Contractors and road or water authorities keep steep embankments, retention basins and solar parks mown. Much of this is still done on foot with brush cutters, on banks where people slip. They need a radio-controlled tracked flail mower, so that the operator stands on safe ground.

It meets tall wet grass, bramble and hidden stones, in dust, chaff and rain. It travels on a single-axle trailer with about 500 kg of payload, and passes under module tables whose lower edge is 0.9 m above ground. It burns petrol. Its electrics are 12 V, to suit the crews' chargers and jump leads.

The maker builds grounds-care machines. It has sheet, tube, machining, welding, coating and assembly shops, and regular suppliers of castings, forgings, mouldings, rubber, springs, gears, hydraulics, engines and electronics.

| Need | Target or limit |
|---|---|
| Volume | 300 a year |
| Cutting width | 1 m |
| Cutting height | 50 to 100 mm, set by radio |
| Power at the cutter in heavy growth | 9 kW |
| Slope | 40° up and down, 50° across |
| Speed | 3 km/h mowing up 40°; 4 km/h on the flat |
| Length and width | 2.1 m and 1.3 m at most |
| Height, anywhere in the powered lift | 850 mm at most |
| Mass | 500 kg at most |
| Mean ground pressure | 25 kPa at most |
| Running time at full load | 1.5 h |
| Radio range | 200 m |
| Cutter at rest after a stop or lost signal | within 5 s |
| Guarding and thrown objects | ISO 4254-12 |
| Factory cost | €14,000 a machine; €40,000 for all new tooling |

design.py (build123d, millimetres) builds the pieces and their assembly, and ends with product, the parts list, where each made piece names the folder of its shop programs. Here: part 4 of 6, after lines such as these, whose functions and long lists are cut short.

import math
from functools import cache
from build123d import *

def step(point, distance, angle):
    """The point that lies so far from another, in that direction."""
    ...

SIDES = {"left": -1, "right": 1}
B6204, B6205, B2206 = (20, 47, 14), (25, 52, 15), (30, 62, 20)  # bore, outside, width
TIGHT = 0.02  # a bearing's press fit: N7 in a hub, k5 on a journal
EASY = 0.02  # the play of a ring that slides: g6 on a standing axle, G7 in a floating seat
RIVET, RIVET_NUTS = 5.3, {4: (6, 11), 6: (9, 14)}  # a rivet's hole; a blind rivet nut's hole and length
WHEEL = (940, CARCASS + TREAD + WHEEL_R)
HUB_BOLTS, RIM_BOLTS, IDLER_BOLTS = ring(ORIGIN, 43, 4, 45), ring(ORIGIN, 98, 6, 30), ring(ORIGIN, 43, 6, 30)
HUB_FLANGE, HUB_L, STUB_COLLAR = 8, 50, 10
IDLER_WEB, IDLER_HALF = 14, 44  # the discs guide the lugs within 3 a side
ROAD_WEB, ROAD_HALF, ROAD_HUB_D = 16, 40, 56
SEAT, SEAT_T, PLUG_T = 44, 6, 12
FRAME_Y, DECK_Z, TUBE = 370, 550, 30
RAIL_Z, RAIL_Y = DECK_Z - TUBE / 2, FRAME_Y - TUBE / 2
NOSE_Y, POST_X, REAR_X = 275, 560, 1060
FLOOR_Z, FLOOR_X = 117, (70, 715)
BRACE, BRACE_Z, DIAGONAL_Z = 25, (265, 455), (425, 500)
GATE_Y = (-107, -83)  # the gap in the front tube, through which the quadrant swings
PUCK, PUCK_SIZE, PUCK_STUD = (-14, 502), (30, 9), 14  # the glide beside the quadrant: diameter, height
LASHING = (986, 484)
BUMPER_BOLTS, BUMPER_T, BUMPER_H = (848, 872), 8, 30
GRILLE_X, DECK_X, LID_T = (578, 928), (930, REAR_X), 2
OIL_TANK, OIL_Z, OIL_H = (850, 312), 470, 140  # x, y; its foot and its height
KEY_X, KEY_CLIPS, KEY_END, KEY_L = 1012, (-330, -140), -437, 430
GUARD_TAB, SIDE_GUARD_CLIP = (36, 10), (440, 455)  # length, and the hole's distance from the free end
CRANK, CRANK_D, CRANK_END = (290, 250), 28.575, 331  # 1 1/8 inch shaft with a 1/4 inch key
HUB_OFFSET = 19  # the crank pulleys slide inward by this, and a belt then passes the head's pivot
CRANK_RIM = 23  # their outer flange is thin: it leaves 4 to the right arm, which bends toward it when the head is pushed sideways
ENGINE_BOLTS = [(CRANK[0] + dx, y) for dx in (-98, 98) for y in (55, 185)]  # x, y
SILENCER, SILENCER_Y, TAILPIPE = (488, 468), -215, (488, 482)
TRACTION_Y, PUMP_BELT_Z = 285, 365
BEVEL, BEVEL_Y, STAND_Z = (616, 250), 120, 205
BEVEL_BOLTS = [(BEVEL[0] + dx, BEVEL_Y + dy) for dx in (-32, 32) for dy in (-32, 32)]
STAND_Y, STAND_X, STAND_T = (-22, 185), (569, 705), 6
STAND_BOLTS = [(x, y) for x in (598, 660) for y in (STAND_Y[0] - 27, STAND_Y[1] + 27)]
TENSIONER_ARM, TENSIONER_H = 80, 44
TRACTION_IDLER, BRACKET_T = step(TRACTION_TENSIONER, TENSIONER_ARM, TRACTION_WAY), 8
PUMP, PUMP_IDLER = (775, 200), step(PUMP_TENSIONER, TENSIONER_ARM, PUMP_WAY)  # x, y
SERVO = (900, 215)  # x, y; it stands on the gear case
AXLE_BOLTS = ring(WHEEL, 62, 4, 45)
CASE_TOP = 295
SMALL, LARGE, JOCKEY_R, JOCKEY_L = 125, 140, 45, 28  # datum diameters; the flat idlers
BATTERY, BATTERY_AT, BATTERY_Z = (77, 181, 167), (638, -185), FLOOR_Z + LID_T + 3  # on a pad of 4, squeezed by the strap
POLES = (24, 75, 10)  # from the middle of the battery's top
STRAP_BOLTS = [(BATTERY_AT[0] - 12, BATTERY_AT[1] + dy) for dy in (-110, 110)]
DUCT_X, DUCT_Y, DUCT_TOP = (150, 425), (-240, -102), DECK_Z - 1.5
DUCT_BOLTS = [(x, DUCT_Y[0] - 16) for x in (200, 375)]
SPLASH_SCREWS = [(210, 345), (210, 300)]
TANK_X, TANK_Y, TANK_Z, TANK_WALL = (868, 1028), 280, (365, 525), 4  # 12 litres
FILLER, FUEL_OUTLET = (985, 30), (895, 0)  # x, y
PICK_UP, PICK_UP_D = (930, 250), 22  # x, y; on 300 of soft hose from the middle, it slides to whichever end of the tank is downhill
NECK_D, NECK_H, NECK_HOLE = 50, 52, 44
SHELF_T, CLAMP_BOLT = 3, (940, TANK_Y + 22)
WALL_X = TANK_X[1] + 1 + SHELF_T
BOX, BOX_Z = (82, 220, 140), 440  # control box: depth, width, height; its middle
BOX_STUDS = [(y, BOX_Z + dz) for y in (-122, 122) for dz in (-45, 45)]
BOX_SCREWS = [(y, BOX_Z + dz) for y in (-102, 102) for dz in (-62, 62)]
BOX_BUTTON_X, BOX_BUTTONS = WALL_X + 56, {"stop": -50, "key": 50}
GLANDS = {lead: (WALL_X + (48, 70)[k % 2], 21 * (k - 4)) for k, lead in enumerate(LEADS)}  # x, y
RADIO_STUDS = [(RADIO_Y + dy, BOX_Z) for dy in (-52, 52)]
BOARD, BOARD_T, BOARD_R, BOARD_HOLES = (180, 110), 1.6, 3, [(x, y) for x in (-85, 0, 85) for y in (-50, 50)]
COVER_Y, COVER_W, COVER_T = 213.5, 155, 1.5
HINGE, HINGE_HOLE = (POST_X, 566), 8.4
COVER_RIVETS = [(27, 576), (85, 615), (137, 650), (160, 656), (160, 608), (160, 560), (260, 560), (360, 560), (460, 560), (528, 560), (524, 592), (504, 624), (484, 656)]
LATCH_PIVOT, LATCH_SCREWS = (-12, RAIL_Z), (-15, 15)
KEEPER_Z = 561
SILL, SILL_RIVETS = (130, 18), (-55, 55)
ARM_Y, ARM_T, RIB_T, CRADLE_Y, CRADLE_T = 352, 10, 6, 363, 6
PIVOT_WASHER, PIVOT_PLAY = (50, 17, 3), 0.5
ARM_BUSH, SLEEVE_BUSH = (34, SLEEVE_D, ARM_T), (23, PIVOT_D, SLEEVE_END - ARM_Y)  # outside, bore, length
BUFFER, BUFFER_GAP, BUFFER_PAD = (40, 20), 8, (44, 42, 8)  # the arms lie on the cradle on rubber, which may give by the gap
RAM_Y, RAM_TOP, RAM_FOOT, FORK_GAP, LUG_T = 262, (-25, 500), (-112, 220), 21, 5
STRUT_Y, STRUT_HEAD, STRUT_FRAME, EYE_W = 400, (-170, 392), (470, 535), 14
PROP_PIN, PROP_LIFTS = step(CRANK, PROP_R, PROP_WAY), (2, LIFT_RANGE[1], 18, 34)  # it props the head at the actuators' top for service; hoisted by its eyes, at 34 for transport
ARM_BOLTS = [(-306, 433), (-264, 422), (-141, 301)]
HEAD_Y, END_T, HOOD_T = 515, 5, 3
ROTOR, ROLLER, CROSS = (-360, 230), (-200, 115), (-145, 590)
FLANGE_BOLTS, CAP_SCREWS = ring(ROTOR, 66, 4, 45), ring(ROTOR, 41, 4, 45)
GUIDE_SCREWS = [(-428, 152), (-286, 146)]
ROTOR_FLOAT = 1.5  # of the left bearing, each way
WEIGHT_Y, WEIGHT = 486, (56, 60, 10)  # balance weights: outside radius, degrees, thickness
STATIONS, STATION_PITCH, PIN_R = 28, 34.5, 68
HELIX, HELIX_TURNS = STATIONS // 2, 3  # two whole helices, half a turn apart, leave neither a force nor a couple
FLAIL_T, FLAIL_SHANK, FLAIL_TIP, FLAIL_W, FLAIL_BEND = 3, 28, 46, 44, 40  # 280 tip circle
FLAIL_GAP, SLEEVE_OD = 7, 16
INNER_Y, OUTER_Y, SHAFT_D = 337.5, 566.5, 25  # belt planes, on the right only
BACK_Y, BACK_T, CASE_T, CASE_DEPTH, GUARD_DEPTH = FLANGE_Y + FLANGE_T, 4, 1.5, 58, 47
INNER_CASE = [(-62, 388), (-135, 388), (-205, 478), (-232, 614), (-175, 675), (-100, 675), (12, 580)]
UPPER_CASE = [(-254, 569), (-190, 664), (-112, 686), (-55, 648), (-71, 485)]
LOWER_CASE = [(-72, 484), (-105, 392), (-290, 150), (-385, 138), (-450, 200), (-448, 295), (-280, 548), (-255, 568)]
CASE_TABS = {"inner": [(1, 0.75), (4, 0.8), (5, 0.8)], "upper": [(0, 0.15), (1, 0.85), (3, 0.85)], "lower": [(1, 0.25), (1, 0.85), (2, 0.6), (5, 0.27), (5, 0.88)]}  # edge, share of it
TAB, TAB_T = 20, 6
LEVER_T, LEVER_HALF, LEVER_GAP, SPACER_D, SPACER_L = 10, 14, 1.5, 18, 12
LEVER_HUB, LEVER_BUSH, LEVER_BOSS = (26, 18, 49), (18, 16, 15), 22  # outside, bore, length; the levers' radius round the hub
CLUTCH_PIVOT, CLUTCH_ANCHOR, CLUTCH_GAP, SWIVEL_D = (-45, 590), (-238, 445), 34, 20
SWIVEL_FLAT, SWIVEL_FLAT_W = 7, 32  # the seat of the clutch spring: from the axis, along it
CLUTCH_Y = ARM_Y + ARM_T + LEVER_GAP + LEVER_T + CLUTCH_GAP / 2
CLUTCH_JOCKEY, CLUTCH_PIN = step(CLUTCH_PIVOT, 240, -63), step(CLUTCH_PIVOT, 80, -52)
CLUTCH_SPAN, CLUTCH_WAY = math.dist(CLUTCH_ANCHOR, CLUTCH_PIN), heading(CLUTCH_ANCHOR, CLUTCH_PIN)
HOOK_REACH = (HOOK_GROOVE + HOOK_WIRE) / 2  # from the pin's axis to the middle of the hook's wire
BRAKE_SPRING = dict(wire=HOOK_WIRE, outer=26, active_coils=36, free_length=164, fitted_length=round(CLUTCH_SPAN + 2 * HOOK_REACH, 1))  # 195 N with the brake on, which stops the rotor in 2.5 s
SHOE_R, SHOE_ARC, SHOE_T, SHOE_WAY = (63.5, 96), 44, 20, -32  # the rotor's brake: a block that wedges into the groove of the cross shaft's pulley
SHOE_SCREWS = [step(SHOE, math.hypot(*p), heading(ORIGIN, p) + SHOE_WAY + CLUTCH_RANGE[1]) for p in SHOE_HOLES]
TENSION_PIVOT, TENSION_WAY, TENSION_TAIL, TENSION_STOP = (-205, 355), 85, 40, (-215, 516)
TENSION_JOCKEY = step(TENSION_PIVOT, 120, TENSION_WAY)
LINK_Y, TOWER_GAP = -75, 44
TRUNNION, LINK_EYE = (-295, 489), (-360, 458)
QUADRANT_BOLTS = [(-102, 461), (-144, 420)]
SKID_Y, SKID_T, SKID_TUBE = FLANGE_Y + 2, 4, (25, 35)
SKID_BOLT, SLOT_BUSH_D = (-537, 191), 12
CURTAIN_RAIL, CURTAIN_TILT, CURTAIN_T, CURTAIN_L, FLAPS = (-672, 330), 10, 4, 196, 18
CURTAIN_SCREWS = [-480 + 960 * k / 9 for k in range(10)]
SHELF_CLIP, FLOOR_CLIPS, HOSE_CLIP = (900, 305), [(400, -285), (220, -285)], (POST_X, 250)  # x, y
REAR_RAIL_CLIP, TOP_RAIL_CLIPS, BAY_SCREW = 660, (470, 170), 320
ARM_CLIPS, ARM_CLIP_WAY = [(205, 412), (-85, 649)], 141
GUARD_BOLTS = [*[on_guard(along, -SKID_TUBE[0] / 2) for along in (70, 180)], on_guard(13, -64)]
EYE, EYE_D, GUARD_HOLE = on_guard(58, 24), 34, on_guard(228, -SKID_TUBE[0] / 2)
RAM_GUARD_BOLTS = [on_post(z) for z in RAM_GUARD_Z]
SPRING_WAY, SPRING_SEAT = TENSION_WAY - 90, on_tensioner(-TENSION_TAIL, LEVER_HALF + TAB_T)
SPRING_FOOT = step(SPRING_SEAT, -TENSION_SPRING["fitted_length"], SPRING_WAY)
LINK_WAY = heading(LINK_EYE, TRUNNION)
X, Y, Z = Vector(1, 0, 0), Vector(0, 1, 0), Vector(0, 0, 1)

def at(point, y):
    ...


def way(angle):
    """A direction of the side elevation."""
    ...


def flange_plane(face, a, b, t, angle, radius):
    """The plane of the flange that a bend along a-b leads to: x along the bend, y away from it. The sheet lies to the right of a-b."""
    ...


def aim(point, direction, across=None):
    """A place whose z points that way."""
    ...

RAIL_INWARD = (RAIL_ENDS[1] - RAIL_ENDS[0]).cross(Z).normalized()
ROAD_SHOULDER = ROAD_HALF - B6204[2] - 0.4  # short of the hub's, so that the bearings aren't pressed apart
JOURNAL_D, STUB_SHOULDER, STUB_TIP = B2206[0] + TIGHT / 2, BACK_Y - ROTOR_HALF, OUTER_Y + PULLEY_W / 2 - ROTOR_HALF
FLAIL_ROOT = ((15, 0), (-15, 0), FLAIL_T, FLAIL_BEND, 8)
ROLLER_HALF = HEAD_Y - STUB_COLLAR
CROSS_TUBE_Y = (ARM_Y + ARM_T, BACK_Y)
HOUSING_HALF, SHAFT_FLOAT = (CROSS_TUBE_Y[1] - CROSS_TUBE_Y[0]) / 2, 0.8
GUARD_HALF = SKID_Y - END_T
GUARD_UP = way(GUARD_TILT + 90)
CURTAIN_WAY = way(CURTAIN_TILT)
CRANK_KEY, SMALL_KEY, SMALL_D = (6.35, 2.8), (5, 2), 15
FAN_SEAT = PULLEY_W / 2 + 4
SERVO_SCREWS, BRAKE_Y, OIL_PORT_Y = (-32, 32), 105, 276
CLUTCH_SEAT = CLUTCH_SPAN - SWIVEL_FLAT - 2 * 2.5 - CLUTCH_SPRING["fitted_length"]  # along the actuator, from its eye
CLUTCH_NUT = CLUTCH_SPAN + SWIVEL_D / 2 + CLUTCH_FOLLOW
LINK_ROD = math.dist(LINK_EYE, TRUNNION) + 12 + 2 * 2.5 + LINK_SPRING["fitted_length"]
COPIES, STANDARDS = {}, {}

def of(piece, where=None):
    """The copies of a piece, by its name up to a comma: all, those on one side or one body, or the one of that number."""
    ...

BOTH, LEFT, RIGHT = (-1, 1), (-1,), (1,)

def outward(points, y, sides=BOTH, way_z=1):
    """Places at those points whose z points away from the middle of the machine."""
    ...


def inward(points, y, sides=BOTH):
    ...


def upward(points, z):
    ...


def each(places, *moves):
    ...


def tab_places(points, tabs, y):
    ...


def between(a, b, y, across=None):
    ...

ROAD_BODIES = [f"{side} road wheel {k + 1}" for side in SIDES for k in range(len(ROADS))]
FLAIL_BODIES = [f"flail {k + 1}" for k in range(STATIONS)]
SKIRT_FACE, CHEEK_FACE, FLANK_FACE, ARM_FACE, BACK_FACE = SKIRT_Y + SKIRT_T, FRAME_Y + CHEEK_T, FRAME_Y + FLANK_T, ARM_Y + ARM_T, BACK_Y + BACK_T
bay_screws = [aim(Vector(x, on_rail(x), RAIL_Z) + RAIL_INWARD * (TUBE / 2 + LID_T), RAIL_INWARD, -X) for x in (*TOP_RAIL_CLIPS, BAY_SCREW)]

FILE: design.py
plunger = aim(at(PROP_PIN, GATE_Y[1] + BRACKET_T), Y)
puck, lashings = [aim(at(PUCK, GATE_Y[0]), -Y)], [aim(at(LASHING, s * FLANK_FACE), Y * s, -X * s) for s in BOTH]
pick_up = aim((*PICK_UP, TANK_Z[0] + TANK_WALL + PICK_UP_D / 2), Y)
ram_guard_screws = outward(RAM_GUARD_BOLTS, NOSE_Y + TUBE / 2 + 3)
splash_screws = outward(SPLASH_SCREWS, LID_T - DUCT_Y[0], LEFT)
bumper_screws = outward([(x, RAIL_Z) for x in BUMPER_BOLTS], FLANK_FACE + BUMPER_T, LEFT)
engine_nuts, stand_washers = upward(ENGINE_BOLTS, FLOOR_Z + 15), upward(STAND_BOLTS, FLOOR_Z + STAND_T)
duct_bolts, strap_bolts = upward(DUCT_BOLTS, FLOOR_Z + CASE_T), upward(STRAP_BOLTS, FLOOR_Z + LID_T)
clamps = [Pos(CLAMP_BOLT[0], s * CLAMP_BOLT[1], TANK_Z[0]) * Rot(0, 0, 90 - 90 * s) for s in BOTH]
clamp_bolts = each(clamps, Pos(0, 0, SHELF_T))
wall_studs = [aim((WALL_X - SHELF_T, y, z), X) for y, z in BOX_STUDS + RADIO_STUDS]
board = aim((WALL_X + 10, 0, BOX_Z), X, Y)
switches = upward([(BOX_BUTTON_X, y) for y in BOX_BUTTONS.values()], BOX_Z + BOX[2] / 2)
oil_tanks = upward([(OIL_TANK[0], s * OIL_TANK[1]) for s in BOTH], OIL_Z)
tool_clips = upward([(KEY_X, y) for y in KEY_CLIPS], DECK_Z + LID_T)
poles = upward([(BATTERY_AT[0] + POLES[0], BATTERY_AT[1] + s * POLES[1]) for s in BOTH], BATTERY_Z + BATTERY[2] + POLES[2])  # minus, plus
pumps = upward([(PUMP[0], s * PUMP[1]) for s in BOTH], PUMP_BELT_Z)
servos = upward([(SERVO[0], s * SERVO[1]) for s in BOTH], CASE_TOP)
UP_KEY = Rot(0, 0, 180)
crank_pulleys = [*each(outward([CRANK], TRACTION_Y, RIGHT), UP_KEY), *each(outward([CRANK], INNER_Y, RIGHT), UP_KEY)]
bevel_input, bevel_output = each(outward([BEVEL], TRACTION_Y, RIGHT), UP_KEY), upward([(BEVEL[0], BEVEL_Y)], PUMP_BELT_Z)
inner_pulley, outer_pulley, rotor_pulley = [each(outward([p], y, RIGHT), UP_KEY) for p, y in ((CROSS, INNER_Y), (CROSS, OUTER_Y), (ROTOR, OUTER_Y))]
all_pulleys = [*crank_pulleys, *bevel_input, *bevel_output, *pumps, *inner_pulley, *outer_pulley, *rotor_pulley]
PULLEY_BODIES = ["crank", "crank", "bevel input", "bevel output", "left pump", "right pump", "cross shaft", "cross shaft", "rotor"]
jockeys = [Pos(*PUMP_IDLER, PUMP_BELT_Z), *inward([CLUTCH_JOCKEY], INNER_Y, RIGHT), *outward([TENSION_JOCKEY], OUTER_Y, RIGHT), *outward([TRACTION_IDLER], TRACTION_Y, RIGHT)]
shoe_washers, tension_stop = inward(SHOE_SCREWS, INNER_Y - SHOE_T / 2, RIGHT), outward([TENSION_STOP], BACK_FACE, RIGHT)
covers = [Pos(at(HINGE, s * COVER_Y)) for s in BOTH]
cover_rivets = [aim(at(p, s * COVER_Y + k * COVER_W / 2), Y * k) for s in BOTH for k in BOTH for p in COVER_RIVETS] + [aim((0, s * COVER_Y + y, KEEPER_Z), -X) for s in BOTH for y in SILL_RIVETS]
hinge_pins = inward([HINGE], COVER_Y)
latches = [Pos(at(LATCH_PIVOT, s * COVER_Y)) for s in BOTH]
latch_screws = [aim((-2, s * COVER_Y + y, RAIL_Z), -X) for s in BOTH for y in LATCH_SCREWS]
keeper_screws = [aim((-2, s * COVER_Y + y, KEEPER_Z), -X) for s in BOTH for y in LATCH_SCREWS]
rams = [between(RAM_TOP, RAM_FOOT, s * RAM_Y) for s in BOTH]
struts = [between(STRUT_HEAD, STRUT_FRAME, s * STRUT_Y) for s in BOTH]
clutch_ram, link_rod = between(CLUTCH_ANCHOR, CLUTCH_PIN, CLUTCH_Y, Z), between(LINK_EYE, TRUNNION, LINK_Y)
FORK_HALF = FORK_GAP / 2 + LUG_T
fork_pins = [*outward([RAM_TOP], RAM_Y - FORK_HALF), *outward([RAM_FOOT], RAM_Y - FORK_HALF), aim(at(LINK_EYE, LINK_Y - FORK_HALF), Y)]
FORK_BODIES = ["frame", "frame", "cradle", "cradle", "guard"]
rear_studs, front_studs = outward([STRUT_FRAME], FLANK_FACE), outward([STRUT_HEAD], ARM_FACE)
lever_studs = [*outward([CLUTCH_PIVOT], ARM_FACE, RIGHT), *outward([TENSION_PIVOT], BACK_FACE, RIGHT)]
lever_hubs, anchor_stud = each(lever_studs, Pos(0, 0, LEVER_GAP)), outward([CLUTCH_ANCHOR], ARM_FACE, RIGHT)
HOOKS = step(CLUTCH_ANCHOR, -HOOK_REACH, CLUTCH_WAY), step(CLUTCH_ANCHOR, BRAKE_SPRING["fitted_length"] - HOOK_REACH, CLUTCH_WAY)
arm_bolts = outward(ARM_BOLTS, ARM_FACE)
quadrant_y = LINK_Y - TOWER_GAP / 2
quadrant_bolts = [aim(at(p, quadrant_y - LUG_T), -Y) for p in QUADRANT_BOLTS]
flange_bolts = [*outward(FLANGE_BOLTS[:2], BACK_Y, LEFT), *outward(FLANGE_BOLTS[2:], BACK_Y + 3, LEFT)]
back_bolts, guide_screws = outward(FLANGE_BOLTS, BACK_FACE, RIGHT), outward(GUIDE_SCREWS, BACK_Y + 3, LEFT)
stations = [aim(at(ROTOR, y), Y * math.copysign(1, y), way(360 * HELIX_TURNS * k / HELIX + 180 * (k // HELIX))) for k in range(STATIONS) for y in [(k - (STATIONS - 1) / 2) * STATION_PITCH]]
flail_bolts = each(stations, Pos(PIN_R, 0, FLAIL_GAP / 2 + LUG_T))
blade = (flange_plane(Plane.XY, *FLAIL_ROOT)[0].location * Pos(15, FLAIL_SHANK)).inverse()
flails = each(stations, *[Pos(PIN_R, 0, 0) * Rot(turn, 0, 0) * Pos(0, 0, 0.2) * Rot(0, 0, 90) * blade for turn in (0, 180)])
roller_bearings, rotor_bearings = inward([ROLLER], ROLLER_HALF), outward([ROTOR], BACK_Y + ROTOR_FLOAT, LEFT) + outward([ROTOR], BACK_Y, RIGHT)
weights = each(outward([ROTOR], WEIGHT_Y), Rot(0, 0, 0), Rot(0, 0, 180))
shaft_bearings = inward([CROSS], CROSS_TUBE_Y[0] + B6205[2], RIGHT) + outward([CROSS], CROSS_TUBE_Y[1] - B6205[2] - SHAFT_FLOAT, RIGHT)
case_tab_places = [*tab_places(INNER_CASE, CASE_TABS["inner"], ARM_Y - TAB / 2), *tab_places(UPPER_CASE, CASE_TABS["upper"], BACK_FACE + TAB / 2), *tab_places(LOWER_CASE, CASE_TABS["lower"], BACK_FACE + TAB / 2)]
SPRING_Y = BACK_FACE + LEVER_GAP + LEVER_T / 2
spring_tabs = [aim(at(SPRING_FOOT, SPRING_Y), way(SPRING_WAY), Y) * Pos(0, 0, -TAB_T), aim(at(SPRING_SEAT, SPRING_Y), -way(SPRING_WAY), Y) * Pos(0, 0, -TAB_T)]
guard_bolts = outward(GUARD_BOLTS, SKID_Y + SKID_T)
eyelets = [aim(at(EYE, s * (GUARD_HALF + END_T / 2) - END_T / 2), -Y) for s in BOTH]
skid_washers = outward([SKID_BOLT], SKID_Y + SKID_T + 0.3)
curtains = [aim(at(CURTAIN_RAIL, 0), CURTAIN_WAY * s, Y * s) * Pos(0, 0, BRACE / 2) for s in BOTH]
curtain_screws = each(curtains[:1], *[Pos(y, 0, CURTAIN_T + LID_T) for y in CURTAIN_SCREWS])
LINK_SEAT = math.dist(LINK_EYE, TRUNNION) + 12
link_washers = each([link_rod], Pos(0, 0, LINK_SEAT), Pos(0, 0, LINK_ROD - 2.5)) + each([clutch_ram], Pos(0, 0, CLUTCH_SEAT), Pos(0, 0, CLUTCH_SPAN - SWIVEL_FLAT - 2.5))
pivot_washers = inward([CRANK], ARM_Y - PIVOT_PLAY)
shelf_clips = [aim((SHELF_CLIP[0], s * SHELF_CLIP[1], TANK_Z[0] - SHELF_T), -Z, -X * s) for s in BOTH]
floor_clips = [aim((*p, FLOOR_Z), Z, -X) for p in FLOOR_CLIPS]
rail_clips = [aim((REAR_RAIL_CLIP, RAIL_Y - TUBE / 2, RAIL_Z), -Y, -X), *bay_screws[:2]]
guard_clip = [aim(at(SIDE_GUARD_CLIP, FRAME_Y), -Y)]
hose_clip, arm_clips = [aim((*HOSE_CLIP, DECK_Z - TUBE), -Z)], [aim(at(p, ARM_FACE), Y, way(ARM_CLIP_WAY)) for p in ARM_CLIPS]


# ======================================================================== The product
ORANGE, BLACK, ZINC, BLACKENED, RUBBER = "#f68a08 paint", "#26272a paint", "zinc steel", "blackened steel", "black rubber"
S235, S355, DC01, C45, FREE_CUTTING, STAINLESS = "mild steel S235", "structural steel S355", "steel DC01", "steel C45", "free-cutting steel 11SMnPb30", "stainless steel 304"


def made(material, finish, *pieces, **more):
    return {piece: {"folder": piece.lower().replace(" ", "_"), "material": material, "finish": finish, **more} for piece in pieces}


def bought(name, finish, grams, material="steel", threads=()):
    return {"bought": name, "finish": finish, "grams": grams, "material": material, **({"threads": list(threads)} if threads else {})}


def thread(d, start, end, male=False, pitch=None):
    return {"male": male, "d": d, "pitch": pitch or {3: 0.5, 4: 0.7, 5: 0.8, 6: 1, 8: 1.25, 10: 1.5, 12: 1.75, 16: 2}[d], "from": list(start), "to": list(end)}


def bush(sizes, grams):
    return bought("dry plain bearing, fibre-filled polymer, {1:g} x {0:g} x {2:g}".format(*sizes), "grey plastic", grams, "PA6-GF30")


def bearing(piece, number, sizes, grams, kind="ball"):
    name = f"sealed {kind} bearing {number}-2RS C3, " + " x ".join(map(str, sizes))
    return {f"{piece} bearing {part} ring": bought(name, "steel", round(grams * share)) for part, share in (("inner", 0.35), ("outer", 0.65))}


def transaxle(s):
    servo = Vector(SERVO[0] - WHEEL[0], s * SERVO[1], CASE_TOP - WHEEL[1])
    return bought(TRANSAXLE, "aluminium", 14500, "aluminium", [thread(6, servo + Y * y, servo + Y * y - Z * 14) for y in SERVO_SCREWS]
                  + [thread(10, at(p, s * FRAME_Y) - at(WHEEL, 0), at(p, s * (FRAME_Y - 12)) - at(WHEEL, 0)) for p in AXLE_BOLTS])


def pulley(datum, shaft, grams, offset=0):
    name = f"V-pulley B {datum} x 1, bore {shaft:g} with keyway" + f", offset hub, rim {CRANK_RIM} wide" * bool(offset)
    return bought(name, "blackened steel", grams, "steel", [thread(8, (0, shaft / 2, -offset), (0, 24, -offset))])


def v_belt(length):
    return bought(f"wrapped aramid mower V-belt B, 17 x 11, datum length {length}", RUBBER, round(0.185 * length), "rubber")


def panel_switch(name, finish, grams):
    return bought(f"{name}, IP66, with panel gasket", finish, grams, "PA6", [thread(22, (0, 0, 0), (0, 0, -14), True, 1)])


ENGINE = "V-twin petrol motor 627 cm3, 15.5 kW at 3600 rpm, with 12 V starter, charging coil, pulse fuel pump, fuel filter, governor with hand throttle, hand choke, cyclone filter and silencer"
TRANSAXLE = "hydrostatic transaxle 474 N m: pump, motor and reduction gearbox with spring-applied 500 N m parking brake, released by 12 V 2 A, 6 N m return-to-neutral spring and towing slide"
GEARBOX = "bevel gearbox 1:1, 10 kW, shafts 15, input gear on the far side"
SERVO_UNIT = "rotary servo 12 V 3 A, 20 N m, spur-geared, turns back under 2 N m without power, with potentiometer"
LIFT_UNIT = "linear actuator 12 V 8 A, 2500 N, stroke 100, self-locking, with potentiometer and limit switches"
CLUTCH_UNIT = "fail-safe ball-screw linear actuator 12 V 4 A, 1200 N, stroke 50, held by a magnetic clutch and free without power, with potentiometer, force cut-off and home switch"
STRUT_UNIT = "pulling coil-spring strut 28/18, stroke 200, 2.6 N/mm from 20 N closed to 540 N open, damped 6 N s/mm as it opens"
TENSIONER_UNIT = "spring belt tensioner, arm 80, 18 N m, 46 degrees of travel"
PLUNGER_UNIT = "spring index plunger M16, pin 10, stroke 10, with rest position"
JOCKEY_UNIT = "flat belt idler 90 x 25 with sealed ball bearing"
LATCH_UNIT = "toggle latch, over centre"
BOX_UNIT = "die-cast enclosure 220 x 140 x 87, IP66, with flanges and vent"
OIL_UNIT = "hydrostat expansion tank 0.15 l with vented cap"

PIECES = {
    **made(S235, ORANGE, "Floor", "Floor bar", "Track beam", "Battery tray", "Front post", "Main post", "Rear post", "Left brace", "Right brace", "Diagonal", "Front prop", "Long front tube", "Short front tube", "Top rail", "Cross tube",
           "Rear rail", "Rear tube", "Flank", "Flank gusset", "Oil bracket", "Tank shelf", "Ram lug", "Hinge lug", "Rear deck", "Name plate", "Cradle tube", "Cradle lug", "Hood rib", "Tower tail", "Tower plate", "Tower roof",
           "Tow eye", "Rear bar", "Tensioner bracket", "Guard tab", "Gate lug", "Tail gusset"),
    **made(S355, ORANGE, "Track cheek", "Stay", "Rear strut stud", "Cradle lever", "End plate"),
    **made(STAINLESS, ORANGE, "Pivot sleeve"),
    **made(S235, ORANGE, "Hood"),
    **made(DC01, ORANGE, "Upper case", "Lower case"),
    **made(S235, BLACK, "Left side plate", "Right side plate", "Guard side", "Guard bar", "Curtain bar", "Guard panel", "Link arm", "Gearbox stand", "Tank clamp", "Battery strap", "Roller tube", "Tailpipe"),
    **made(S355, BLACK, "Rotor tube", "Rotor stub", "Drive stub", "Flail lug", "Balance weight", "Roller hub"),
    **made(DC01, BLACK, "Grille", "Grille rib", "Apron", "Tail apron", "Heat shield", "Exhaust shield", "Side guard", "Bay panel", "Air duct", "Duct wall", "Duct lid", "Cover shell"),
    **made(DC01, ZINC, "Splash plate", "Cover cheek", "Cover sill", "Inner case", "Clamp strip", "Drive disc", "Idler disc", "Road disc"),
    **made(S235, ZINC, "Belt keeper", "Ram guard", "Stub flange", "Spring seat", "Spring stop", "Tower disc", "Quadrant", "Quadrant rib", "Bearing cap", "Guide plate", "Backplate", "Case tab", "Skid plate", "Skid top", "Skid runner",
           "Upper belt guard", "Lower belt guard", "Spring tab", "Wrap collar"),
    **made(S355, ZINC, "Bumper", "Sprocket", "Wheel hub", "Road hub", "Idler hub", "Idler axle", "Left arm", "Right arm", "Front strut stud", "Lever stud", "Anchor stud", "Clutch lever", "Clutch cheek", "Tension lever", "Bearing flange",
           "Bearing housing", "Float housing", "Shaft housing", "Idler slide", "Slide pad", "Lever hub"),
    **made(C45, ZINC, "Stub axle", "Road axle", "Pivot pin", "Cross shaft", "Trunnion", "Clutch swivel", "Skid bush", "Slot bush"),
    **made(C45, BLACKENED, "Flail sleeve"),
    **made(FREE_CUTTING, ZINC, "Idler spacer", "Idler cap", "Inner axle spacer", "Outer axle spacer", "Jockey post", "Jockey spacer", "Short spacer", "Shoe spacer", "Guide spacer", "Hinge pin", "Fork pin"),
    **made("alloy steel 42CrMo4", BLACKENED, "Flail"),
    **made("spring steel", ZINC, "Track spring", "Tension spring", "Link spring", "Clutch spring", "Brake spring"),
    **made("rubber CR", "#3c3c3c rubber", "Curtain"),
    **made("phenolic laminate", "brown plastic", "Brake shoe"),
    **made("FR4", "green", "Relay board"),
    **made(S235, ORANGE, "Beam plug", threads=[thread(16, (0, 0, 0), (0, 0, PLUG_T))]),
    **made(S235, ORANGE, "Prop lug", threads=[thread(16, -Y * BRACKET_T / 2, Y * BRACKET_T / 2)]),
    **made(S235, ZINC, "Buffer pad", threads=[thread(8, (0, 0, 0), Z * BUFFER_PAD[2])]),
    **made("HDPE", "black plastic", "Fuel tank"),
    **bearing("Wheel", 6204, B6204, 110), **bearing("Roller", 6204, B6204, 110), **bearing("Idler", 6205, B6205, 130), **bearing("Shaft", 6205, B6205, 130), **bearing("Rotor", 2206, B2206, 260, "self-aligning ball"),
    "Arm bush": bush(ARM_BUSH, 3),
    "Sleeve bush": bush(SLEEVE_BUSH, 2),
    "Lever bush": bush(LEVER_BUSH, 1.2),
    "Track": bought("rubber track belt 150 x 71 x 38 with steel cords and inserts", "#2b2b2d rubber", 19000, "rubber"),
    "Engine": bought(ENGINE, "aluminium", 33000, "aluminium"),
    "Engine controls": bought(ENGINE, "black plastic", 150, "PA6"),
    "Engine shroud": bought(ENGINE, "black plastic", 1800, "PP"),
    "Valve cover": bought(ENGINE, "black paint", 300),
    "Air filter": bought(ENGINE, "#303134 plastic", 1400, "PP"),
    "Filter clamp": bought(ENGINE, "stainless steel", 70, "stainless steel"),
    "Silencer": bought(ENGINE, "black paint", 3200, threads=[thread(6, (0, -10, TAILPIPE[1] - SILENCER[1] + 16), (0, -10, TAILPIPE[1] - SILENCER[1] + 23))]),
    "Crankshaft": bought(ENGINE, "steel", 1020),
    "Left transaxle": transaxle(-1),
    "Right transaxle": transaxle(1),
    "Drive axle": bought(TRANSAXLE, "steel", 2000, threads=[thread(10, (*p, 0), (*p, -12)) for p in HUB_BOLTS]),
    "Pump shaft": bought(TRANSAXLE, "steel", 150, threads=[thread(6, Z * FAN_SEAT, Z * (FAN_SEAT - 16))]),
    "Swash shaft": bought(TRANSAXLE, "steel", 70),
    "Tow slide": bought(TRANSAXLE, "steel", 70),
    "Cooling fan": bought("transaxle fan 150, 8 blades, shaft-driven", "black plastic", 70, "PA6"),
    "Swash servo": bought(SERVO_UNIT, "black plastic", 650, "aluminium"),
    "Servo output": bought(SERVO_UNIT, "steel", 25),
    "Bevel box": bought(GEARBOX, "aluminium", 3600, "aluminium", [thread(8, (x - BEVEL[0], y - BEVEL_Y, STAND_Z - BEVEL[1]), (x - BEVEL[0], y - BEVEL_Y, STAND_Z - BEVEL[1] + 16)) for x, y in BEVEL_BOLTS]),
    "Bevel input shaft": bought(GEARBOX, "steel", 430),
    "Bevel output shaft": bought(GEARBOX, "steel", 360),
    "Crank pulley": pulley(SMALL, CRANK_D, 1250, HUB_OFFSET),
    "Pump drive pulley": pulley(SMALL, SMALL_D, 1400),
    "Small pulley": pulley(SMALL, SHAFT_D, 1350),
    "Large pulley": pulley(LARGE, SHAFT_D, 1700),
    "Weld nut": bought("weld nut DIN 929 M10", ORANGE, 10, threads=[thread(10, (0, 0, 0), (0, 0, 8))]),
    **{piece: bought(f"blind rivet nut M{d}, knurled, flush head", ZINC, grams, threads=[thread(d, (0, 0, 0), (0, 0, -RIVET_NUTS[d][1]))]) for piece, d, grams in (("Rivet nut", 6, 3.8), ("Latch nut", 4, 1.3))},
    "Eyelet": bought("steel eyelet, bore 31", ZINC, 14),
    "Eyelet washer": bought("counter ring of the eyelet", ZINC, 5),
    "Cradle plug": bought("ribbed tube plug 30 x 4", "black plastic", 4, "LDPE"),
    "Bar plug": bought("ribbed tube plug 25 x 3", "black plastic", 3, "LDPE"),
    "Skid plug": bought("ribbed tube plug 25 x 35 x 2", "black plastic", 5, "LDPE"),
    "Hole plug": bought("ribbed hole plug 15", "black plastic", 1, "LDPE"),
    "Guide puck": bought("polyamide glide 30 x 9, with M8 stud", "black plastic", 15, "PA6", [thread(8, (0, 0, 0), (0, 0, PUCK_STUD), True)]),
    "Lashing ring": bought("D-ring 18 on a clip, for M6", ZINC, 16),
    "Socket extension": bought("socket extension 3/8 inch, 430 long", "chrome", 750),
    "Pivot washer": bought("washer DIN 9021, 17 x 50 x 3", ZINC, 41),
    **{piece: bought(f"cable clip DIN 3016, {d} x 12, EPDM lined", ZINC, grams) for piece, d, grams in (("Cable clip", 7, 5), ("Hose clip", 11, 6), ("Twin clip", 14, 7))},
    "Key": bought("parallel key DIN 6885 A 8 x 7 x 20", "steel", 8),
    "Jockey sleeve": bought(JOCKEY_UNIT, "steel", 60),
    "Jockey wheel": bought(JOCKEY_UNIT, ZINC, 420),
    "Tensioner base": bought(TENSIONER_UNIT, "aluminium", 190, "aluminium"),
    "Tensioner arm": bought(TENSIONER_UNIT, "aluminium", 120, "aluminium", [thread(10, (TENSIONER_ARM, 0, TENSIONER_H), (TENSIONER_ARM, 0, TENSIONER_H - 14))]),
    "Buffer": bought("rubber stop buffer 40 x 20, 70 Shore A, with M8 stud", RUBBER, 45, "rubber NR", [thread(8, (0, 0, 0), Z * BUFFER_PAD[2], True)]),
    "Prop plunger": bought(PLUNGER_UNIT, "stainless steel", 35, "stainless steel", [thread(16, (0, 0, 0), -Z * (BRACKET_T + 7), True)]),
    "Prop pin": bought(PLUNGER_UNIT, "stainless steel", 45, "stainless steel"),
    "Traction belt": v_belt(1060),
    "Pump belt": v_belt(1400),
    "Engine belt": v_belt(1540),
    "Rotor belt": v_belt(1300),
    "Lift actuator": bought(LIFT_UNIT, "aluminium", 1300, "aluminium"),
    "Lift rod": bought(LIFT_UNIT, "stainless steel", 200),
    "Clutch actuator": bought(CLUTCH_UNIT, "aluminium", 600, "aluminium"),
    "Clutch rod": bought(CLUTCH_UNIT, "stainless steel", 170, threads=[thread(10, Z * (CLUTCH_NUT + 15), Z * (CLUTCH_NUT - 3), True)]),
    "Strut tube": bought(STRUT_UNIT, "stainless steel", 850),
    "Strut rod": bought(STRUT_UNIT, "stainless steel", 350),
    "Eye bolt": bought("eye bolt DIN 444 M10 x 240", ZINC, 160, threads=[thread(10, (0, 0, LINK_ROD + 16), (0, 0, LINK_ROD - 20), True)]),
    "Link washer": bought("washer DIN 9021, 10.5 x 30 x 2.5", ZINC, 12),
    "Latch base": bought(LATCH_UNIT, ZINC, 25),
    "Latch lever": bought(LATCH_UNIT, ZINC, 40),
    "Latch grip": bought(LATCH_UNIT, "#d8201c plastic", 5, "PVC"),
    "Keeper": bought("strike for toggle latch", ZINC, 10),
    "Tool clip": bought("spring tool clip 17", ZINC, 12),
    "Oil tank": bought(OIL_UNIT, "aluminium", 120, "aluminium", [thread(16, (0, 0, 0), (0, 0, -20), True)]),
    "Oil cap": bought(OIL_UNIT, "#f04a10 plastic", 15, "PA6"),
    "Fuel cap": bought("vented fuel cap with roll-over valve, thread 50 x 4", "black plastic", 45, "HDPE", [thread(NECK_D, (0, 0, 0), (0, 0, -16), False, 4)]),
    "Filler neck": bought("spin-weld filler neck, thread 50 x 4", "black plastic", 45, "HDPE", [thread(NECK_D, (0, 0, NECK_H), (0, 0, NECK_H - 16), True, 4)]),
    "Fuel elbow": bought("fuel tank elbow with NBR grommet, push-in 12", "black plastic", 10, "rubber NBR"),
    "Fuel pick-up": bought("weighted fuel pick-up with strainer, for 5 mm hose", "brass", 50, "brass"),
    "Battery": bought("sealed lead starter battery 12 V 20 Ah, M5 poles", "black plastic", 6200, "ABS", [thread(5, (POLES[0], y, BATTERY[2] + POLES[2]), (POLES[0], y, BATTERY[2])) for y in (-POLES[1], POLES[1])]),
    "Fuse holder": bought("battery pole fuse holder with 40 A fuse", "#c0281e plastic", 45, "PA6"),
    "Battery pad": bought("self-adhesive cellular EPDM pad 70 x 160 x 4", RUBBER, 8, "foam"),
    "Control box": bought(BOX_UNIT, "grey paint", 950, "aluminium", [thread(4, (BOX[0], y, z - BOX_Z), (BOX[0] - 14, y, z - BOX_Z)) for y, z in BOX_SCREWS] + [thread(3, (10, *p), (3, *p)) for p in BOARD_HOLES]
                          + [thread(16, (x - WALL_X, y, -BOX[2] / 2), (x - WALL_X, y, 3 - BOX[2] / 2), pitch=1.5) for x, y in GLANDS.values()]),
    "Box lid": bought("lid with gasket for the die-cast enclosure", "grey paint", 300, "aluminium"),
    "Stop button": panel_switch("emergency stop button 22 mm on a raised collar, 12 V 10 A, opening contact", "#d8201c plastic", 95),
    "Key switch": panel_switch("key switch 22 mm, 12 V 20 A, off, on and a sprung reset position", "black plastic", 70),
    "Switch nut": bought("back nut M22 x 1", "brass", 8, "brass", [thread(22, (0, 0, 0), (0, 0, 4), pitch=1)]),
    "Radio receiver": bought("radio receiver 2.4 GHz, 300 m, 12 V 0.2 A, IP66, with tilt sensor and aerial", "black plastic", 350, "PA6"),
}


def seats(size, d, face, *heights):
    """Bearing seats of a turned piece, at those heights; face is a point on the shoulder or end that locates it."""
    spots = [[d / 2, 0, z] for z in heights]
    return {"general": "ISO 2768-mK", "datums": [[face[0], 0, face[1]], spots[0]], "features": [{"at": spot, "size": size, "ra": 1.6} for spot in spots]}


TOLERANCES = {
    "Wheel hub": seats("JS7", B6204[1] - TIGHT, (50, 0), HUB_L - 5),
    "Road hub": seats("JS7", B6204[1] - TIGHT, (22, ROAD_HALF - B6204[2]), ROAD_HALF - 5, 5 - ROAD_HALF),
    "Idler hub": seats("JS7", B6205[1] - TIGHT, (24, IDLER_HALF - B6205[2]), IDLER_HALF - 5, 5 - IDLER_HALF),
    "Roller hub": seats("JS7", B6204[1] - TIGHT, (22, -B6204[2]), -5),
    "Bearing housing": seats("JS7", B2206[1] - TIGHT, (48, 0), 5),
    "Float housing": seats("JS7", B2206[1] + EASY, (48, 0), 5),
    "Shaft housing": seats("JS7", B6205[1] - TIGHT, (42, -HOUSING_HALF), 5 - HOUSING_HALF),
    "Stub axle": seats("js6", B6204[0] - EASY, (12, STUB_COLLAR), STUB_COLLAR + 5),
    "Road axle": seats("js6", B6204[0] - EASY, (11, ROAD_SHOULDER), ROAD_HALF - 5, 5 - ROAD_HALF),
    **{stub: seats("js6", JOURNAL_D, (17, z), z + 5) for stub, z in (("Rotor stub", STUB_SHOULDER + ROTOR_FLOAT), ("Drive stub", STUB_SHOULDER))},
}

JOINS = [  # how, the piece, and those that it meets; steel is welded with MAG fillets
    ("weld", "Floor", "Floor bar", "Track beam", "Battery tray"),
    ("weld", "Track beam", "Beam plug", "Track cheek", "Main post"),
    ("weld", "Track cheek", "Stay", "Rear post", "Main post"),
    ("weld", "Front post", "Floor bar", "Left brace", "Right brace", "Diagonal", "Long front tube", "Short front tube"),
    ("weld", "Main post", "Left brace", "Right brace", "Cross tube", "Flank"),
    ("weld", "Front prop", "Diagonal", "Short front tube"),
    ("weld", "Top rail", "Long front tube", "Short front tube", "Cross tube"),
    ("weld", "Rear rail", "Cross tube", "Rear tube", "Flank", "Oil bracket"),
    ("weld", "Flank gusset", "Flank", "Top rail"),
    ("weld", "Grille", "Grille rib"),
    ("weld", "Rear post", "Rear tube", "Tank shelf", "Flank"),
    ("weld", "Ram lug", "Long front tube", "Short front tube"),
    ("weld", "Hinge lug", "Cross tube"),
    ("weld", "Prop lug", "Long front tube", "Diagonal"),
    ("weld", "Gate lug", "Short front tube"),
    ("weld", "Guard tab", "Main post"),
    ("weld", "Guard tab-3", "Track cheek"),
    ("weld", "Tensioner bracket", "Floor bar"),
    ("weld", "Tow eye", "Rear post", "Rear bar"),
    ("weld", "Air duct", "Duct wall", "Duct lid"),
    ("weld", "Duct wall", "Duct lid"),
    ("weld", "Rear strut stud", "Flank"),
    ("weld", "Idler slide", "Idler axle", "Spring seat", "Slide pad"),
    ("weld", "Spring stop", "Spring seat"),
    ("weld", "Road hub", "Road disc"),
    ("weld", "Cradle tube", "Cradle lever", "Cradle lug"),
    ("weld", "Cradle lever", "Pivot sleeve"),
    ("weld", "Left arm", "Front strut stud", "Buffer pad"),
    ("weld", "Right arm", "Front strut stud", "Lever stud", "Anchor stud", "Case tab", "Belt keeper", "Buffer pad", "Upper belt guard", "Lower belt guard"),
    ("weld", "Backplate", "Lever stud", "Case tab", "Spring tab"),
    ("weld", "Lever hub", "Clutch lever", "Clutch cheek", "Tension lever"),
    ("weld", "Tension lever", "Spring tab"),
    ("weld", "Bearing flange", "Wrap collar"),
    ("weld", "Hood", "End plate", "Hood rib", "Tower tail", "Tower plate", "Tail gusset"),
    ("weld", "Tail gusset", "Tower tail"),
    ("weld", "Quadrant", "Quadrant rib"),
    ("weld", "End plate", "Weld nut"),
    ("weld", "Tower roof", "Tower tail", "Tower plate"),
    ("weld", "Rotor tube", "Rotor stub", "Drive stub", "Flail lug", "Balance weight"),
    ("weld", "Roller tube", "Roller hub"),
    ("weld", "Skid plate", "Skid top", "Skid runner"),
    ("weld", "Skid top", "Skid runner"),
    ("weld", "Guard side", "Guard bar", "Curtain bar"),
    ("weld", "Guard bar", "Guard panel", "Link arm"),
    ("weld", "Filler neck", "Fuel tank"),  # by spinning
    ("press", "Wheel bearing outer ring", "Road hub", "Wheel hub"),
    ("press", "Idler bearing outer ring", "Idler hub"),
    ("press", "Roller bearing outer ring", "Roller hub"),
    ("press", "Rotor bearing inner ring", "Rotor stub", "Drive stub"),
    ("press", "Rotor bearing outer ring", "Bearing housing"),
    ("press", "Shaft bearing inner ring", "Cross shaft"),
    ("press", "Shaft bearing outer ring-1", "Shaft housing"),
    ("press", "Arm bush", "Left arm", "Right arm"),
    ("press", "Sleeve bush", "Pivot sleeve"),
    ("press", "Lever bush", "Lever hub"),
    ("crimp", "Eyelet", "Guard side", "Eyelet washer"),
    ("press", "Cradle plug", "Cradle tube"),
    ("press", "Bar plug", "Rear bar"),
    ("press", "Skid plug", "Skid top"),
    ("press", "Hole plug", "Skid top", "Skid runner"),
    ("press", "Wall stud", "Tank shelf"),  # self-clinching
    ("crimp", "Rivet nut", "Rear rail", "Rear tube", "Main post", "Front post", "Top rail", "Cross tube"),  # rivet nuts are upset behind the wall; their bulge is left off
    ("crimp", "Latch nut", "Long front tube", "Short front tube"),
    ("press", "Fuel elbow", "Fuel tank"),
    ("rests", "Fuel pick-up", "Fuel tank"),
    ("glue", "Battery pad", "Battery tray"),
    ("clamp", "Tool clip", "Socket extension"),
]

def joins():
    """Joins each copy of a piece to those copies of the others that it meets on its body."""
    boxes = {name: copy.bounding_box(optimal=False) for name, (_, _, copy) in COPIES.items()}

    def meet(a, b):
        return COPIES[a][0] == COPIES[b][0] and all(p - 0.3 <= s and r - 0.3 <= q for p, q, r, s in zip(boxes[a].min, boxes[a].max, boxes[b].min, boxes[b].max))

    return [[a, b, how] for how, piece, *others in JOINS for other in others for a in of(piece) for b in of(other) if meet(a, b)]


# ---- Order of assembly
def lay(piece, direction, travel=700, where=None):
    """One step: all copies of a piece (or of the pieces of one unit), or those on one side or body."""
    names = [name for p in ([piece] if isinstance(piece, str) else piece) for name in ([p] if p[0] == "@" else of(p, where))]
    return [{"put": names, "from": list(Vector(direction)), "travel": travel}] if names else []


def sideways(piece, travel=200, way_y=1):
    """Each side's copies come from outside, or from the middle."""
    return [s for side, sign in SIDES.items() for s in lay(piece, Y * sign * way_y, travel, side)]


def own(piece, travel, where=None, axis="z_dir", sign=1):
    """The copies come along their own axis; those that point the same way share a step."""
    steps = {}
    for name in of(piece, where):
        steps.setdefault(tuple(round(v * sign, 4) + 0 for v in getattr(Plane(COPIES[name][1]), axis)), []).append(name)
    return [{"put": names, "from": list(direction), "travel": travel} for direction, names in steps.items()]


def screw(*pieces, where=None):
    """Screws, nuts and rivets go in along their axes, clips across them."""
    steps = []
    for piece in pieces:
        kind, size = STANDARDS[of(piece)[0].rpartition("-")[0]]["bought"].split()
        steps += own(piece, 16, where, "x_dir", -1) if kind == "DIN6799" else own(piece, int(size.partition("x")[2] or 14) + 2, where)
    return steps


def singly(steps):
    """The same steps, one copy at a time."""
    return [{**one, "put": [name]} for one in steps for name in one["put"]]


def route(name, *moves):
    """A step with several straight moves, given from the copy's place outward."""
    return [{"put": [name], "path": [list(Vector(move)) for move in moves]}]


def group(name, *steps):
    return [{"group": name, "steps": [s for some in steps for s in some]}]


def rings(piece, *numbers):
    return [f"{piece} bearing {part} ring-{k}" for k in numbers for part in ("inner", "outer")]


def wind(*pieces):
    # Belts and tracks are endless, and are slipped over their wheels with the tensioner slack
    return [{"put": [name], "in_place": "wound"} for piece in pieces for name in of(piece)]


def frame_steps():
    steps = group("frame", lay("Floor", Z), lay("Floor bar", Z), lay("Battery tray", Z), sideways("Track beam"), lay("Beam plug", X), lay("Main post", Z), sideways("Track cheek"), sideways("Stay"), lay("Front post", Z), lay("Diagonal", -X),
                 lay("Left brace", -Y), lay("Right brace", Y), lay("Front prop", Z), lay("Long front tube", Z), lay("Short front tube", Z), lay("Cross tube", Z), lay("Top rail", Z), lay("Rear post", Z), lay("Tank shelf", Z),
                 lay("Rear rail", Z), lay("Rear tube", Z), sideways("Flank"), sideways("Rear strut stud"), lay("Flank gusset", Z), sideways("Oil bracket", 60, -1), lay("Ram lug", -X), lay("Hinge lug", Z),
                 lay("Prop lug", -X), lay("Gate lug", -X), lay("Guard tab", -Y, 30), lay("Tensioner bracket", Z), lay("Tow eye", X), lay("Rear bar", Y, 750))
    steps += lay("@frame", Z) + own("Wall stud", 30, sign=-1) + [s for nut in of("Rivet nut")[:-1] for s in own(nut, 20)] + own("Latch nut", 20)
    steps += route("Apron-1", -Z * 35, -Y * 100) + route("Apron-2", -Z * 35, Y * 100) + lay("Tail apron", -Z)
    return steps + screw("Apron screw") + singly(own("Apron nut", 50)) + lay("Bumper", -Y, 30) + screw("Bumper screw") + own("Bumper nut", 40) + fitting_steps() + cable_clip_steps()


def fitting_steps():
    steps = route("Guide puck-1", Y * (PUCK_STUD + 0.5), -X * 60) + screw("Puck nut") + [{"put": ["Prop plunger-1", "Prop pin-1"], "path": [[0, 25, 0], [-100, 0, 0]]}]
    return steps + sideways("Bar plug", 15) + sideways("Lashing ring", 20) + screw("Lashing screw") + singly(own("Lashing nut", 50))


def cable_clip_steps():
    on_floor = [s for name in ("Cable clip-2", "Cable clip-3", "Cable clip screw-3", "Cable clip screw-4") for s in route(name, Z * 30, Y * 120, Z * 500)]
    under_tube = [s for name in (of("Rivet nut")[-1], "Hose clip-1", of("Rail clip screw")[-1]) for s in route(name, -Z * 30, X * 60, Z * 200)]
    others = own("Cable clip-1", 20) + own("Twin clip", 20) + screw("Cable clip screw-1", "Cable clip screw-2", "Rail clip screw-1")
    return on_floor + under_tube + others + screw(*[f"Cable clip nut-{k}" for k in (1, 2, 3, 4)])


def guard_steps():
    steps = route("Bay panel-1", RAIL_INWARD * 14, Z * 300) + own("Cable clip-4", 20) + own("Cable clip-5", 20) + screw("Bay screw")
    steps += group("side guard", lay("Side guard", Z), own("Cable clip-6", 20), screw("Cable clip screw-5", "Cable clip nut-5"))
    return steps + route("@side guard", Y * 2, Z * 30, Y * 40) + screw("Side guard screw")


def running_gear_steps(side):
    n, out, name = (1, -Y, "Left") if side == "left" else (2, Y, "Right")
    steps = group(f"{side} tension screw", lay("Tension screw", X, where=side), lay("Tension lock nut", -X, 140, side)) + lay(f"@{side} tension screw", X, 130)
    steps += group(f"{side} spring seat", lay(f"Spring seat-{n + 2}", Z), lay("Spring stop", -X, 30, side)) + lay(f"@{side} spring seat", -X) + lay("Track spring", -X, 700, side)
    steps += group(f"{side} slide", lay("Idler slide", Z, where=side), lay("Idler axle", out, 100, side), lay(f"Spring seat-{n}", X, 30), own("Slide pad", 20, side)) + lay(f"@{side} slide", -X)
    steps += group(f"{side} idler", lay("Idler hub", Z, where=side), lay(rings("Idler", 2 * n - 1), -out, 30), lay("Idler spacer", out, 100, side), lay(rings("Idler", 2 * n), out, 30), own("Idler disc", 40, side),
                   screw("Idler screw", "Idler nut", where=side)) + lay(f"@{side} idler", out, 150) + lay("Idler cap", out, 20, side) + screw("Idler cap screw", where=side)
    for k, body in enumerate(ROAD_BODIES, 1):
        if body.startswith(side):
            steps += group(body, lay(f"Road hub-{k}", Z), own("Road disc", 40, body), lay(rings("Wheel", 2 * k + 1), -out, 30), lay(f"Road axle-{k}", out, 150), lay(rings("Wheel", 2 * k + 2), out, 60),
                           lay(f"Inner axle spacer-{k}", -out, 45), lay(f"Outer axle spacer-{k}", out, 30)) + lay("@" + body, out, 200)
    steps += screw("Inner axle screw", where=side)
    steps += group(f"{side} transaxle", lay([f"{name} transaxle-1", f"Drive axle-{n}", f"Pump shaft-{n}", f"Swash shaft-{n}", f"Tow slide-{n}"], Z), lay(["Swash servo", "Servo output"], Z, 40, side), screw("Servo screw", where=side),
                   lay(f"Pump drive pulley-{n + 2}", Z, 40), own(f"Pulley set screw-{n + 4}", 70)) + route(f"@{side} transaxle", -Z * 95, X * 14, -Z * 400) + screw("Transaxle screw", where=side)
    steps += group(f"{side} drive wheel", lay("Sprocket", Z, where=side), own("Drive disc", 60, side), screw("Rim screw", "Rim nut", where=side)) + lay(f"@{side} drive wheel", out, 150)
    return steps + lay("Wheel hub", out, 100, side) + screw("Hub screw", where=side) + lay(rings("Wheel", n), out, 30)


def side_plate_steps(side):
    n, out, name = (1, -Y, "Left") if side == "left" else (2, Y, "Right")
    return group(f"{side} side plate", lay(f"{name} side plate", Z), lay("Name plate", out, 20, side), screw("Name plate rivet", where=side), lay("Stub flange", out, 20, side), screw("Stub flange screw", "Stub flange nut", where=side),
                 lay(f"Stub axle-{n}", -out, 30), screw("Stub screw", where=side)) + lay(f"@{side} side plate", out, 200) + screw("Side plate screw", "Outer axle screw", where=side)


def engine_steps():
    steps = group("engine", lay(["Engine", "Engine shroud", "Engine controls", "Valve cover", "Air filter", "Filter clamp", "Silencer", "Crankshaft"], Z), lay("Crank pulley-1", Y, 100), own("Pulley set screw-1", 70), lay("Crank pulley-2", Y, 50), own("Pulley set screw-2", 70))
    steps += route("@engine", -Y * 75, Z * 600) + screw("Engine screw")
    steps += [move for k, (x, _) in enumerate(ENGINE_BOLTS, 1) for out in [X if x > CRANK[0] else -X] for move in route(f"Engine nut-{k}", Z * 17, out * 50, Z * 10, out * 500)]
    steps += lay("Tailpipe", -Y, 200) + screw("Tailpipe nut", "Tailpipe screw")
    steps += group("gearbox", lay("Gearbox stand", Z), lay(["Bevel box", "Bevel input shaft", "Bevel output shaft"], Z, 50), screw("Bevel box screw"), lay("Jockey post", Z, 50), screw("Post washer", "Post screw"),
                   lay(["Tensioner base-1", "Tensioner arm-1"], Z, 50), screw("Tensioner screw-1"), lay("Pump drive pulley-1", Y, 40),
                   lay("Pump drive pulley-2", Z, 40), own("Pulley set screw-3", 70), own("Pulley set screw-4", 70), lay(["Jockey sleeve-1", "Jockey wheel-1"], Z, 40), screw("Jockey screw-1"))
    steps += route("@gearbox", Z * 4, X * 35, Z * 500) + screw("Stand screw") + singly(screw("Stand washer", "Stand nut"))
    return steps + lay(["Tensioner base-2", "Tensioner arm-2"], Y, 200) + screw("Tensioner screw-2") + lay(["Jockey sleeve-4", "Jockey wheel-4"], Y, 200) + screw("Jockey screw-2")


def supply_steps():
    steps = wind("Traction belt", "Pump belt") + lay("Cooling fan", Z, 250) + screw("Fan screw") + guard_steps() + route("Exhaust shield-1", Z * 4, -Y * 38, Z * 200) + screw("Exhaust screw")
    steps += group("duct", lay("Air duct", Z), lay("Duct wall", Y, 20), lay("Duct lid", Z, 20), lay("Splash plate", -Y, 20), screw("Splash screw", "Splash nut")) + lay("@duct", Z) + lay("Battery pad", Z) + lay("Battery", Z) + lay("Battery strap", Z)
    steps += [s for k in (1, 2) for s in route(f"Floor screw-{k}", Z * 75, -Y * 50, -X * 600)] + screw("Floor screw-3", "Floor screw-4", "Floor nut")
    steps += lay("Fuse holder", Z, 30) + screw("Pole screw") + [s for side in SIDES for s in lay(["Oil tank", "Oil cap"], Z, 120, side)] + screw("Oil tank nut")
    steps += lay("Heat shield", -Y, 200) + screw("Shield screw")
    steps += group("tank", lay("Fuel tank", Z), lay("Filler neck", Z, 20), route("Fuel pick-up-1", (FILLER[0] - PICK_UP[0], FILLER[1] - PICK_UP[1], 0), Z * 250))
    return steps + lay("@tank", Z, 250) + lay("Tank clamp", Z, 250) + screw("Clamp screw", "Clamp nut") + lay("Fuel elbow", Z, 160)


def clutch_steps():
    ram = way(CLUTCH_WAY)
    steps = group("clutch lever", lay("Clutch lever", Z), lay("Lever hub-1", Y, 60), lay("Clutch cheek", Y, 20), lay("Lever bush-1", -Y, 20), lay("Lever bush-2", Y, 20), lay("Clutch swivel", Y, 60),
                  lay("Link washer-4", -ram, 40), lay("Clutch spring", -ram, 100), lay("Link washer-3", -ram, 40), lay(["Clutch actuator", "Clutch rod"], -ram, 130), screw("Clutch nut"))
    steps += lay("@clutch lever", Y, 90) + screw("Lever clip-1", "Clutch clip") + lay("Brake spring", Y, 40)
    return steps + lay("Jockey spacer-1", -Y, 50) + lay(["Jockey sleeve-2", "Jockey wheel-2"], -Y, 40) + screw("Clutch lever screw")


def lift_steps():
    steps = group("left arm", lay("Left arm", Z), lay("Front strut stud-1", -Y, 20), lay("Buffer pad-1", Y, 20), lay("Buffer-1", -Z, 20), lay("Arm bush-1", -Y, 15))
    steps += group("right arm", lay("Right arm", Z), lay(["Front strut stud-2", "Lever stud-1", "Anchor stud"], Y, 20), lay([f"Case tab-{k}" for k in (1, 2, 3)], -Y, 30), lay("Belt keeper", -Y, 30),
                   lay(["Buffer pad-2", "Upper belt guard", "Lower belt guard"], -Y, 30), lay("Buffer-2", -Z, 20), lay("Arm bush-2", Y, 15), own("Cable clip", 20, "head"), screw("Arm clip screw"), clutch_steps())
    steps += group("cradle", lay("Cradle tube", Z), lay(["Cradle lug-2"], -Y, 150), lay(["Cradle lug-1"], -Y, 150), lay(["Cradle lug-3"], Y, 150), lay(["Cradle lug-4"], Y, 150), sideways("Cradle lever", 30), sideways("Pivot sleeve", 30),
                   sideways("Sleeve bush", 20), route("@left arm", Y * 14, Z * 200), route("@right arm", -Y * 14, Z * 200), sideways("Cradle plug", 15)) + lay("@cradle", -X) + sideways("Pivot pin", 40) + screw("Pivot screw")
    return steps + own("Pivot washer", 40) + screw("Pivot clip") + lay(["Lift actuator", "Lift rod"], -X, 150, "left") + [s for k in (1, 3) for s in own(f"Fork pin-{k}", 40, sign=-1) + screw(f"Fork clip-{k}")]


def head_steps():
    lugs = [s for k in range(1, 2 * STATIONS, 2) for s in lay([f"Flail lug-{k}", f"Flail lug-{k + 1}"], Plane(COPIES[f"Flail lug-{k}"][1]).x_dir, 60)]
    pairs = [s for k, body in enumerate(FLAIL_BODIES, 1) for axis in [Plane(stations[k - 1]).z_dir]
             for s in group(body, lay(f"Flail sleeve-{k}", Z), lay(f"Flail-{2 * k - 1}", axis, 20), lay(f"Flail-{2 * k}", -axis, 20))]
    blades = [s for body, station in zip(FLAIL_BODIES, stations) for s in lay("@" + body, Plane(station).x_dir, 60)]
    steps = pairs + group("rotor", lay("Rotor tube", Z), lay("Rotor stub", -Y, 30), lay("Drive stub", Y, 30), lugs, blades, singly(screw("Flail screw", "Flail nut")), own("Balance weight", 30, axis="x_dir"))
    steps += group("roller", lay("Roller tube", Z), sideways("Roller hub", 30), lay(rings("Roller", 1), -Y, 30), lay(rings("Roller", 2), Y, 30), lay("Stub axle-3", -Y, 30), lay("Stub axle-4", Y, 30))
    for side, s in SIDES.items():
        steps += group(f"{side} skid", lay("Skid plate", Z, where=side), lay("Skid top", Y * s, 50, side), lay("Skid runner", Y * s, 50, side), lay(["Skid bush", "Slot bush"], -Y * s, 20, side))
        steps += group(f"{side} flange", lay("Bearing flange", Z, where=side), lay("Wrap collar", -Y * s, 20, side))
    steps += group("housing", lay("Bearing housing", Z), lay(rings("Rotor", 2), -Y, 30))
    steps += group("quadrant", lay("Quadrant", Z), lay("Quadrant rib", Y, 20))
    steps += group("guard", lay("Guard side-1", Z), lay("Guard bar", Y, 30), lay("Curtain bar", Y, 30), lay("Guard side-2", Y, 30), lay("Guard panel", GUARD_UP, 60), lay("Link arm", GUARD_UP, 60), lay("Eyelet", -Y, 15), lay("Eyelet washer", Y, 10),
                   lay("@left skid", -Y, 50), lay("@right skid", Y, 50), own("Guard screw", 60), screw("Guard nut"), own("Hole plug", 10), own("Skid plug", 15, sign=-1),
                   own("Curtain", 8), own("Clamp strip", 8), screw("Curtain screw", "Curtain nut"))
    link = way(LINK_WAY)
    return steps + group(
        "head", lay("Hood", Z), sideways("End plate", 30), sideways("Weld nut", 30, -1), lay("Hood rib", way(45), 100), lay("Tower tail", Z, 150), lay("Tower plate", Z, 150), lay("Tower roof", Z, 50), lay("Tail gusset", -Y, 60), lay("@rotor", -Z, 320), lay("@left flange", -Y, 90),
        lay("@right flange", Y, 100), lay(rings("Rotor", 1), -Y, 30), lay("Float housing", -Y, 40), lay("@housing", Y, 80), lay("Bearing cap", -Y, 20), screw("Cap screw", "Housing screw"), lay("@roller", -Z, 150), lay("Trunnion", -Y, 70), lay("Tower disc", -Y, 20), screw("Tower screw"),
        lay("Eye bolt", -link, 200), lay("Link washer-1", link, 170), lay("Link spring", link, 170), lay("Link washer-2", link, 30), screw("Link nut"), lay("@guard", -X, 450), own("Fork pin-5", 40, sign=-1), screw("Fork clip-5"),
        screw("Roller washer", "Roller screw"), screw("Skid washer", "Skid screw", "Skid nut"), lay("Guide spacer", -Y, 20), lay("Guide plate", -Y, 50),
        screw("Guide screw", "Guide nut", "Flange screw", where="left"), lay("@quadrant", Y, 20), screw("Quadrant screw", "Quadrant nut")) + lay("@head", -X, 500) + screw("Arm screw", "Arm nut")


def rotor_drive_steps():
    steps = group("cross shaft", lay("Shaft housing", Z), lay(rings("Shaft", 1), -Y, 30), lay("Cross shaft", Y, 250), lay(rings("Shaft", 2), Y, 80)) + lay("@cross shaft", Y, 250)
    steps += group("backplate", lay("Backplate", Z), lay(["Lever stud-2", *[f"Case tab-{k}" for k in range(4, 12)], "Spring tab-1"], Y, 30), screw("Peg washer-1", "Spring peg-1"),
                   lay("Jockey spacer-2", Y, 20), screw("Stop screw", "Stop nut")) + lay("@backplate", Y, 80)
    steps += screw("Inner housing screw", "Outer housing screw") + screw("Flange screw", where="right") + own("Key", 15)
    steps += lay("Large pulley-1", -Y, 40) + lay("Small pulley", Y, 40) + lay("Large pulley-2", Y, 40) + [s for k in (7, 8, 9) for s in own(f"Pulley set screw-{k}", 70)]
    steps += lay("Shoe spacer", -Y, 30) + route("Brake shoe-1", X * 6, -Y * 60) + screw("Shoe washer", "Shoe screw")
    steps += group("tension lever", lay("Tension lever", Z), lay(["Lever hub-2", "Spring tab-2"], Y, 60), lay("Lever bush-3", -Y, 20), lay("Lever bush-4", Y, 20), screw("Peg washer-2", "Spring peg-2"))
    steps += lay("@tension lever", Y, 70) + screw("Lever clip-2") + lay("Tension spring", Y, 40)
    steps += lay("Short spacer", Y, 40) + lay(["Jockey sleeve-3", "Jockey wheel-3"], Y, 40) + screw("Tension jockey screw") + wind("Engine belt", "Rotor belt")
    steps += route("Inner case-1", (-25, 0, 30), -Y * 60) + lay("Upper case", Y, 80) + lay("Lower case", Y, 80) + screw("Case screw")
    steps += [{"put": ["Lift actuator-2", "Lift rod-2"], "path": [[-36, 0, 0], [0, -60, 0]]}] + [s for k in (2, 4) for s in own(f"Fork pin-{k}", 40, sign=-1) + screw(f"Fork clip-{k}")]
    return steps + sideways(["Strut tube", "Strut rod"], 40) + screw("Strut clip") + sideways("Ram guard", 8) + screw("Ram guard screw")
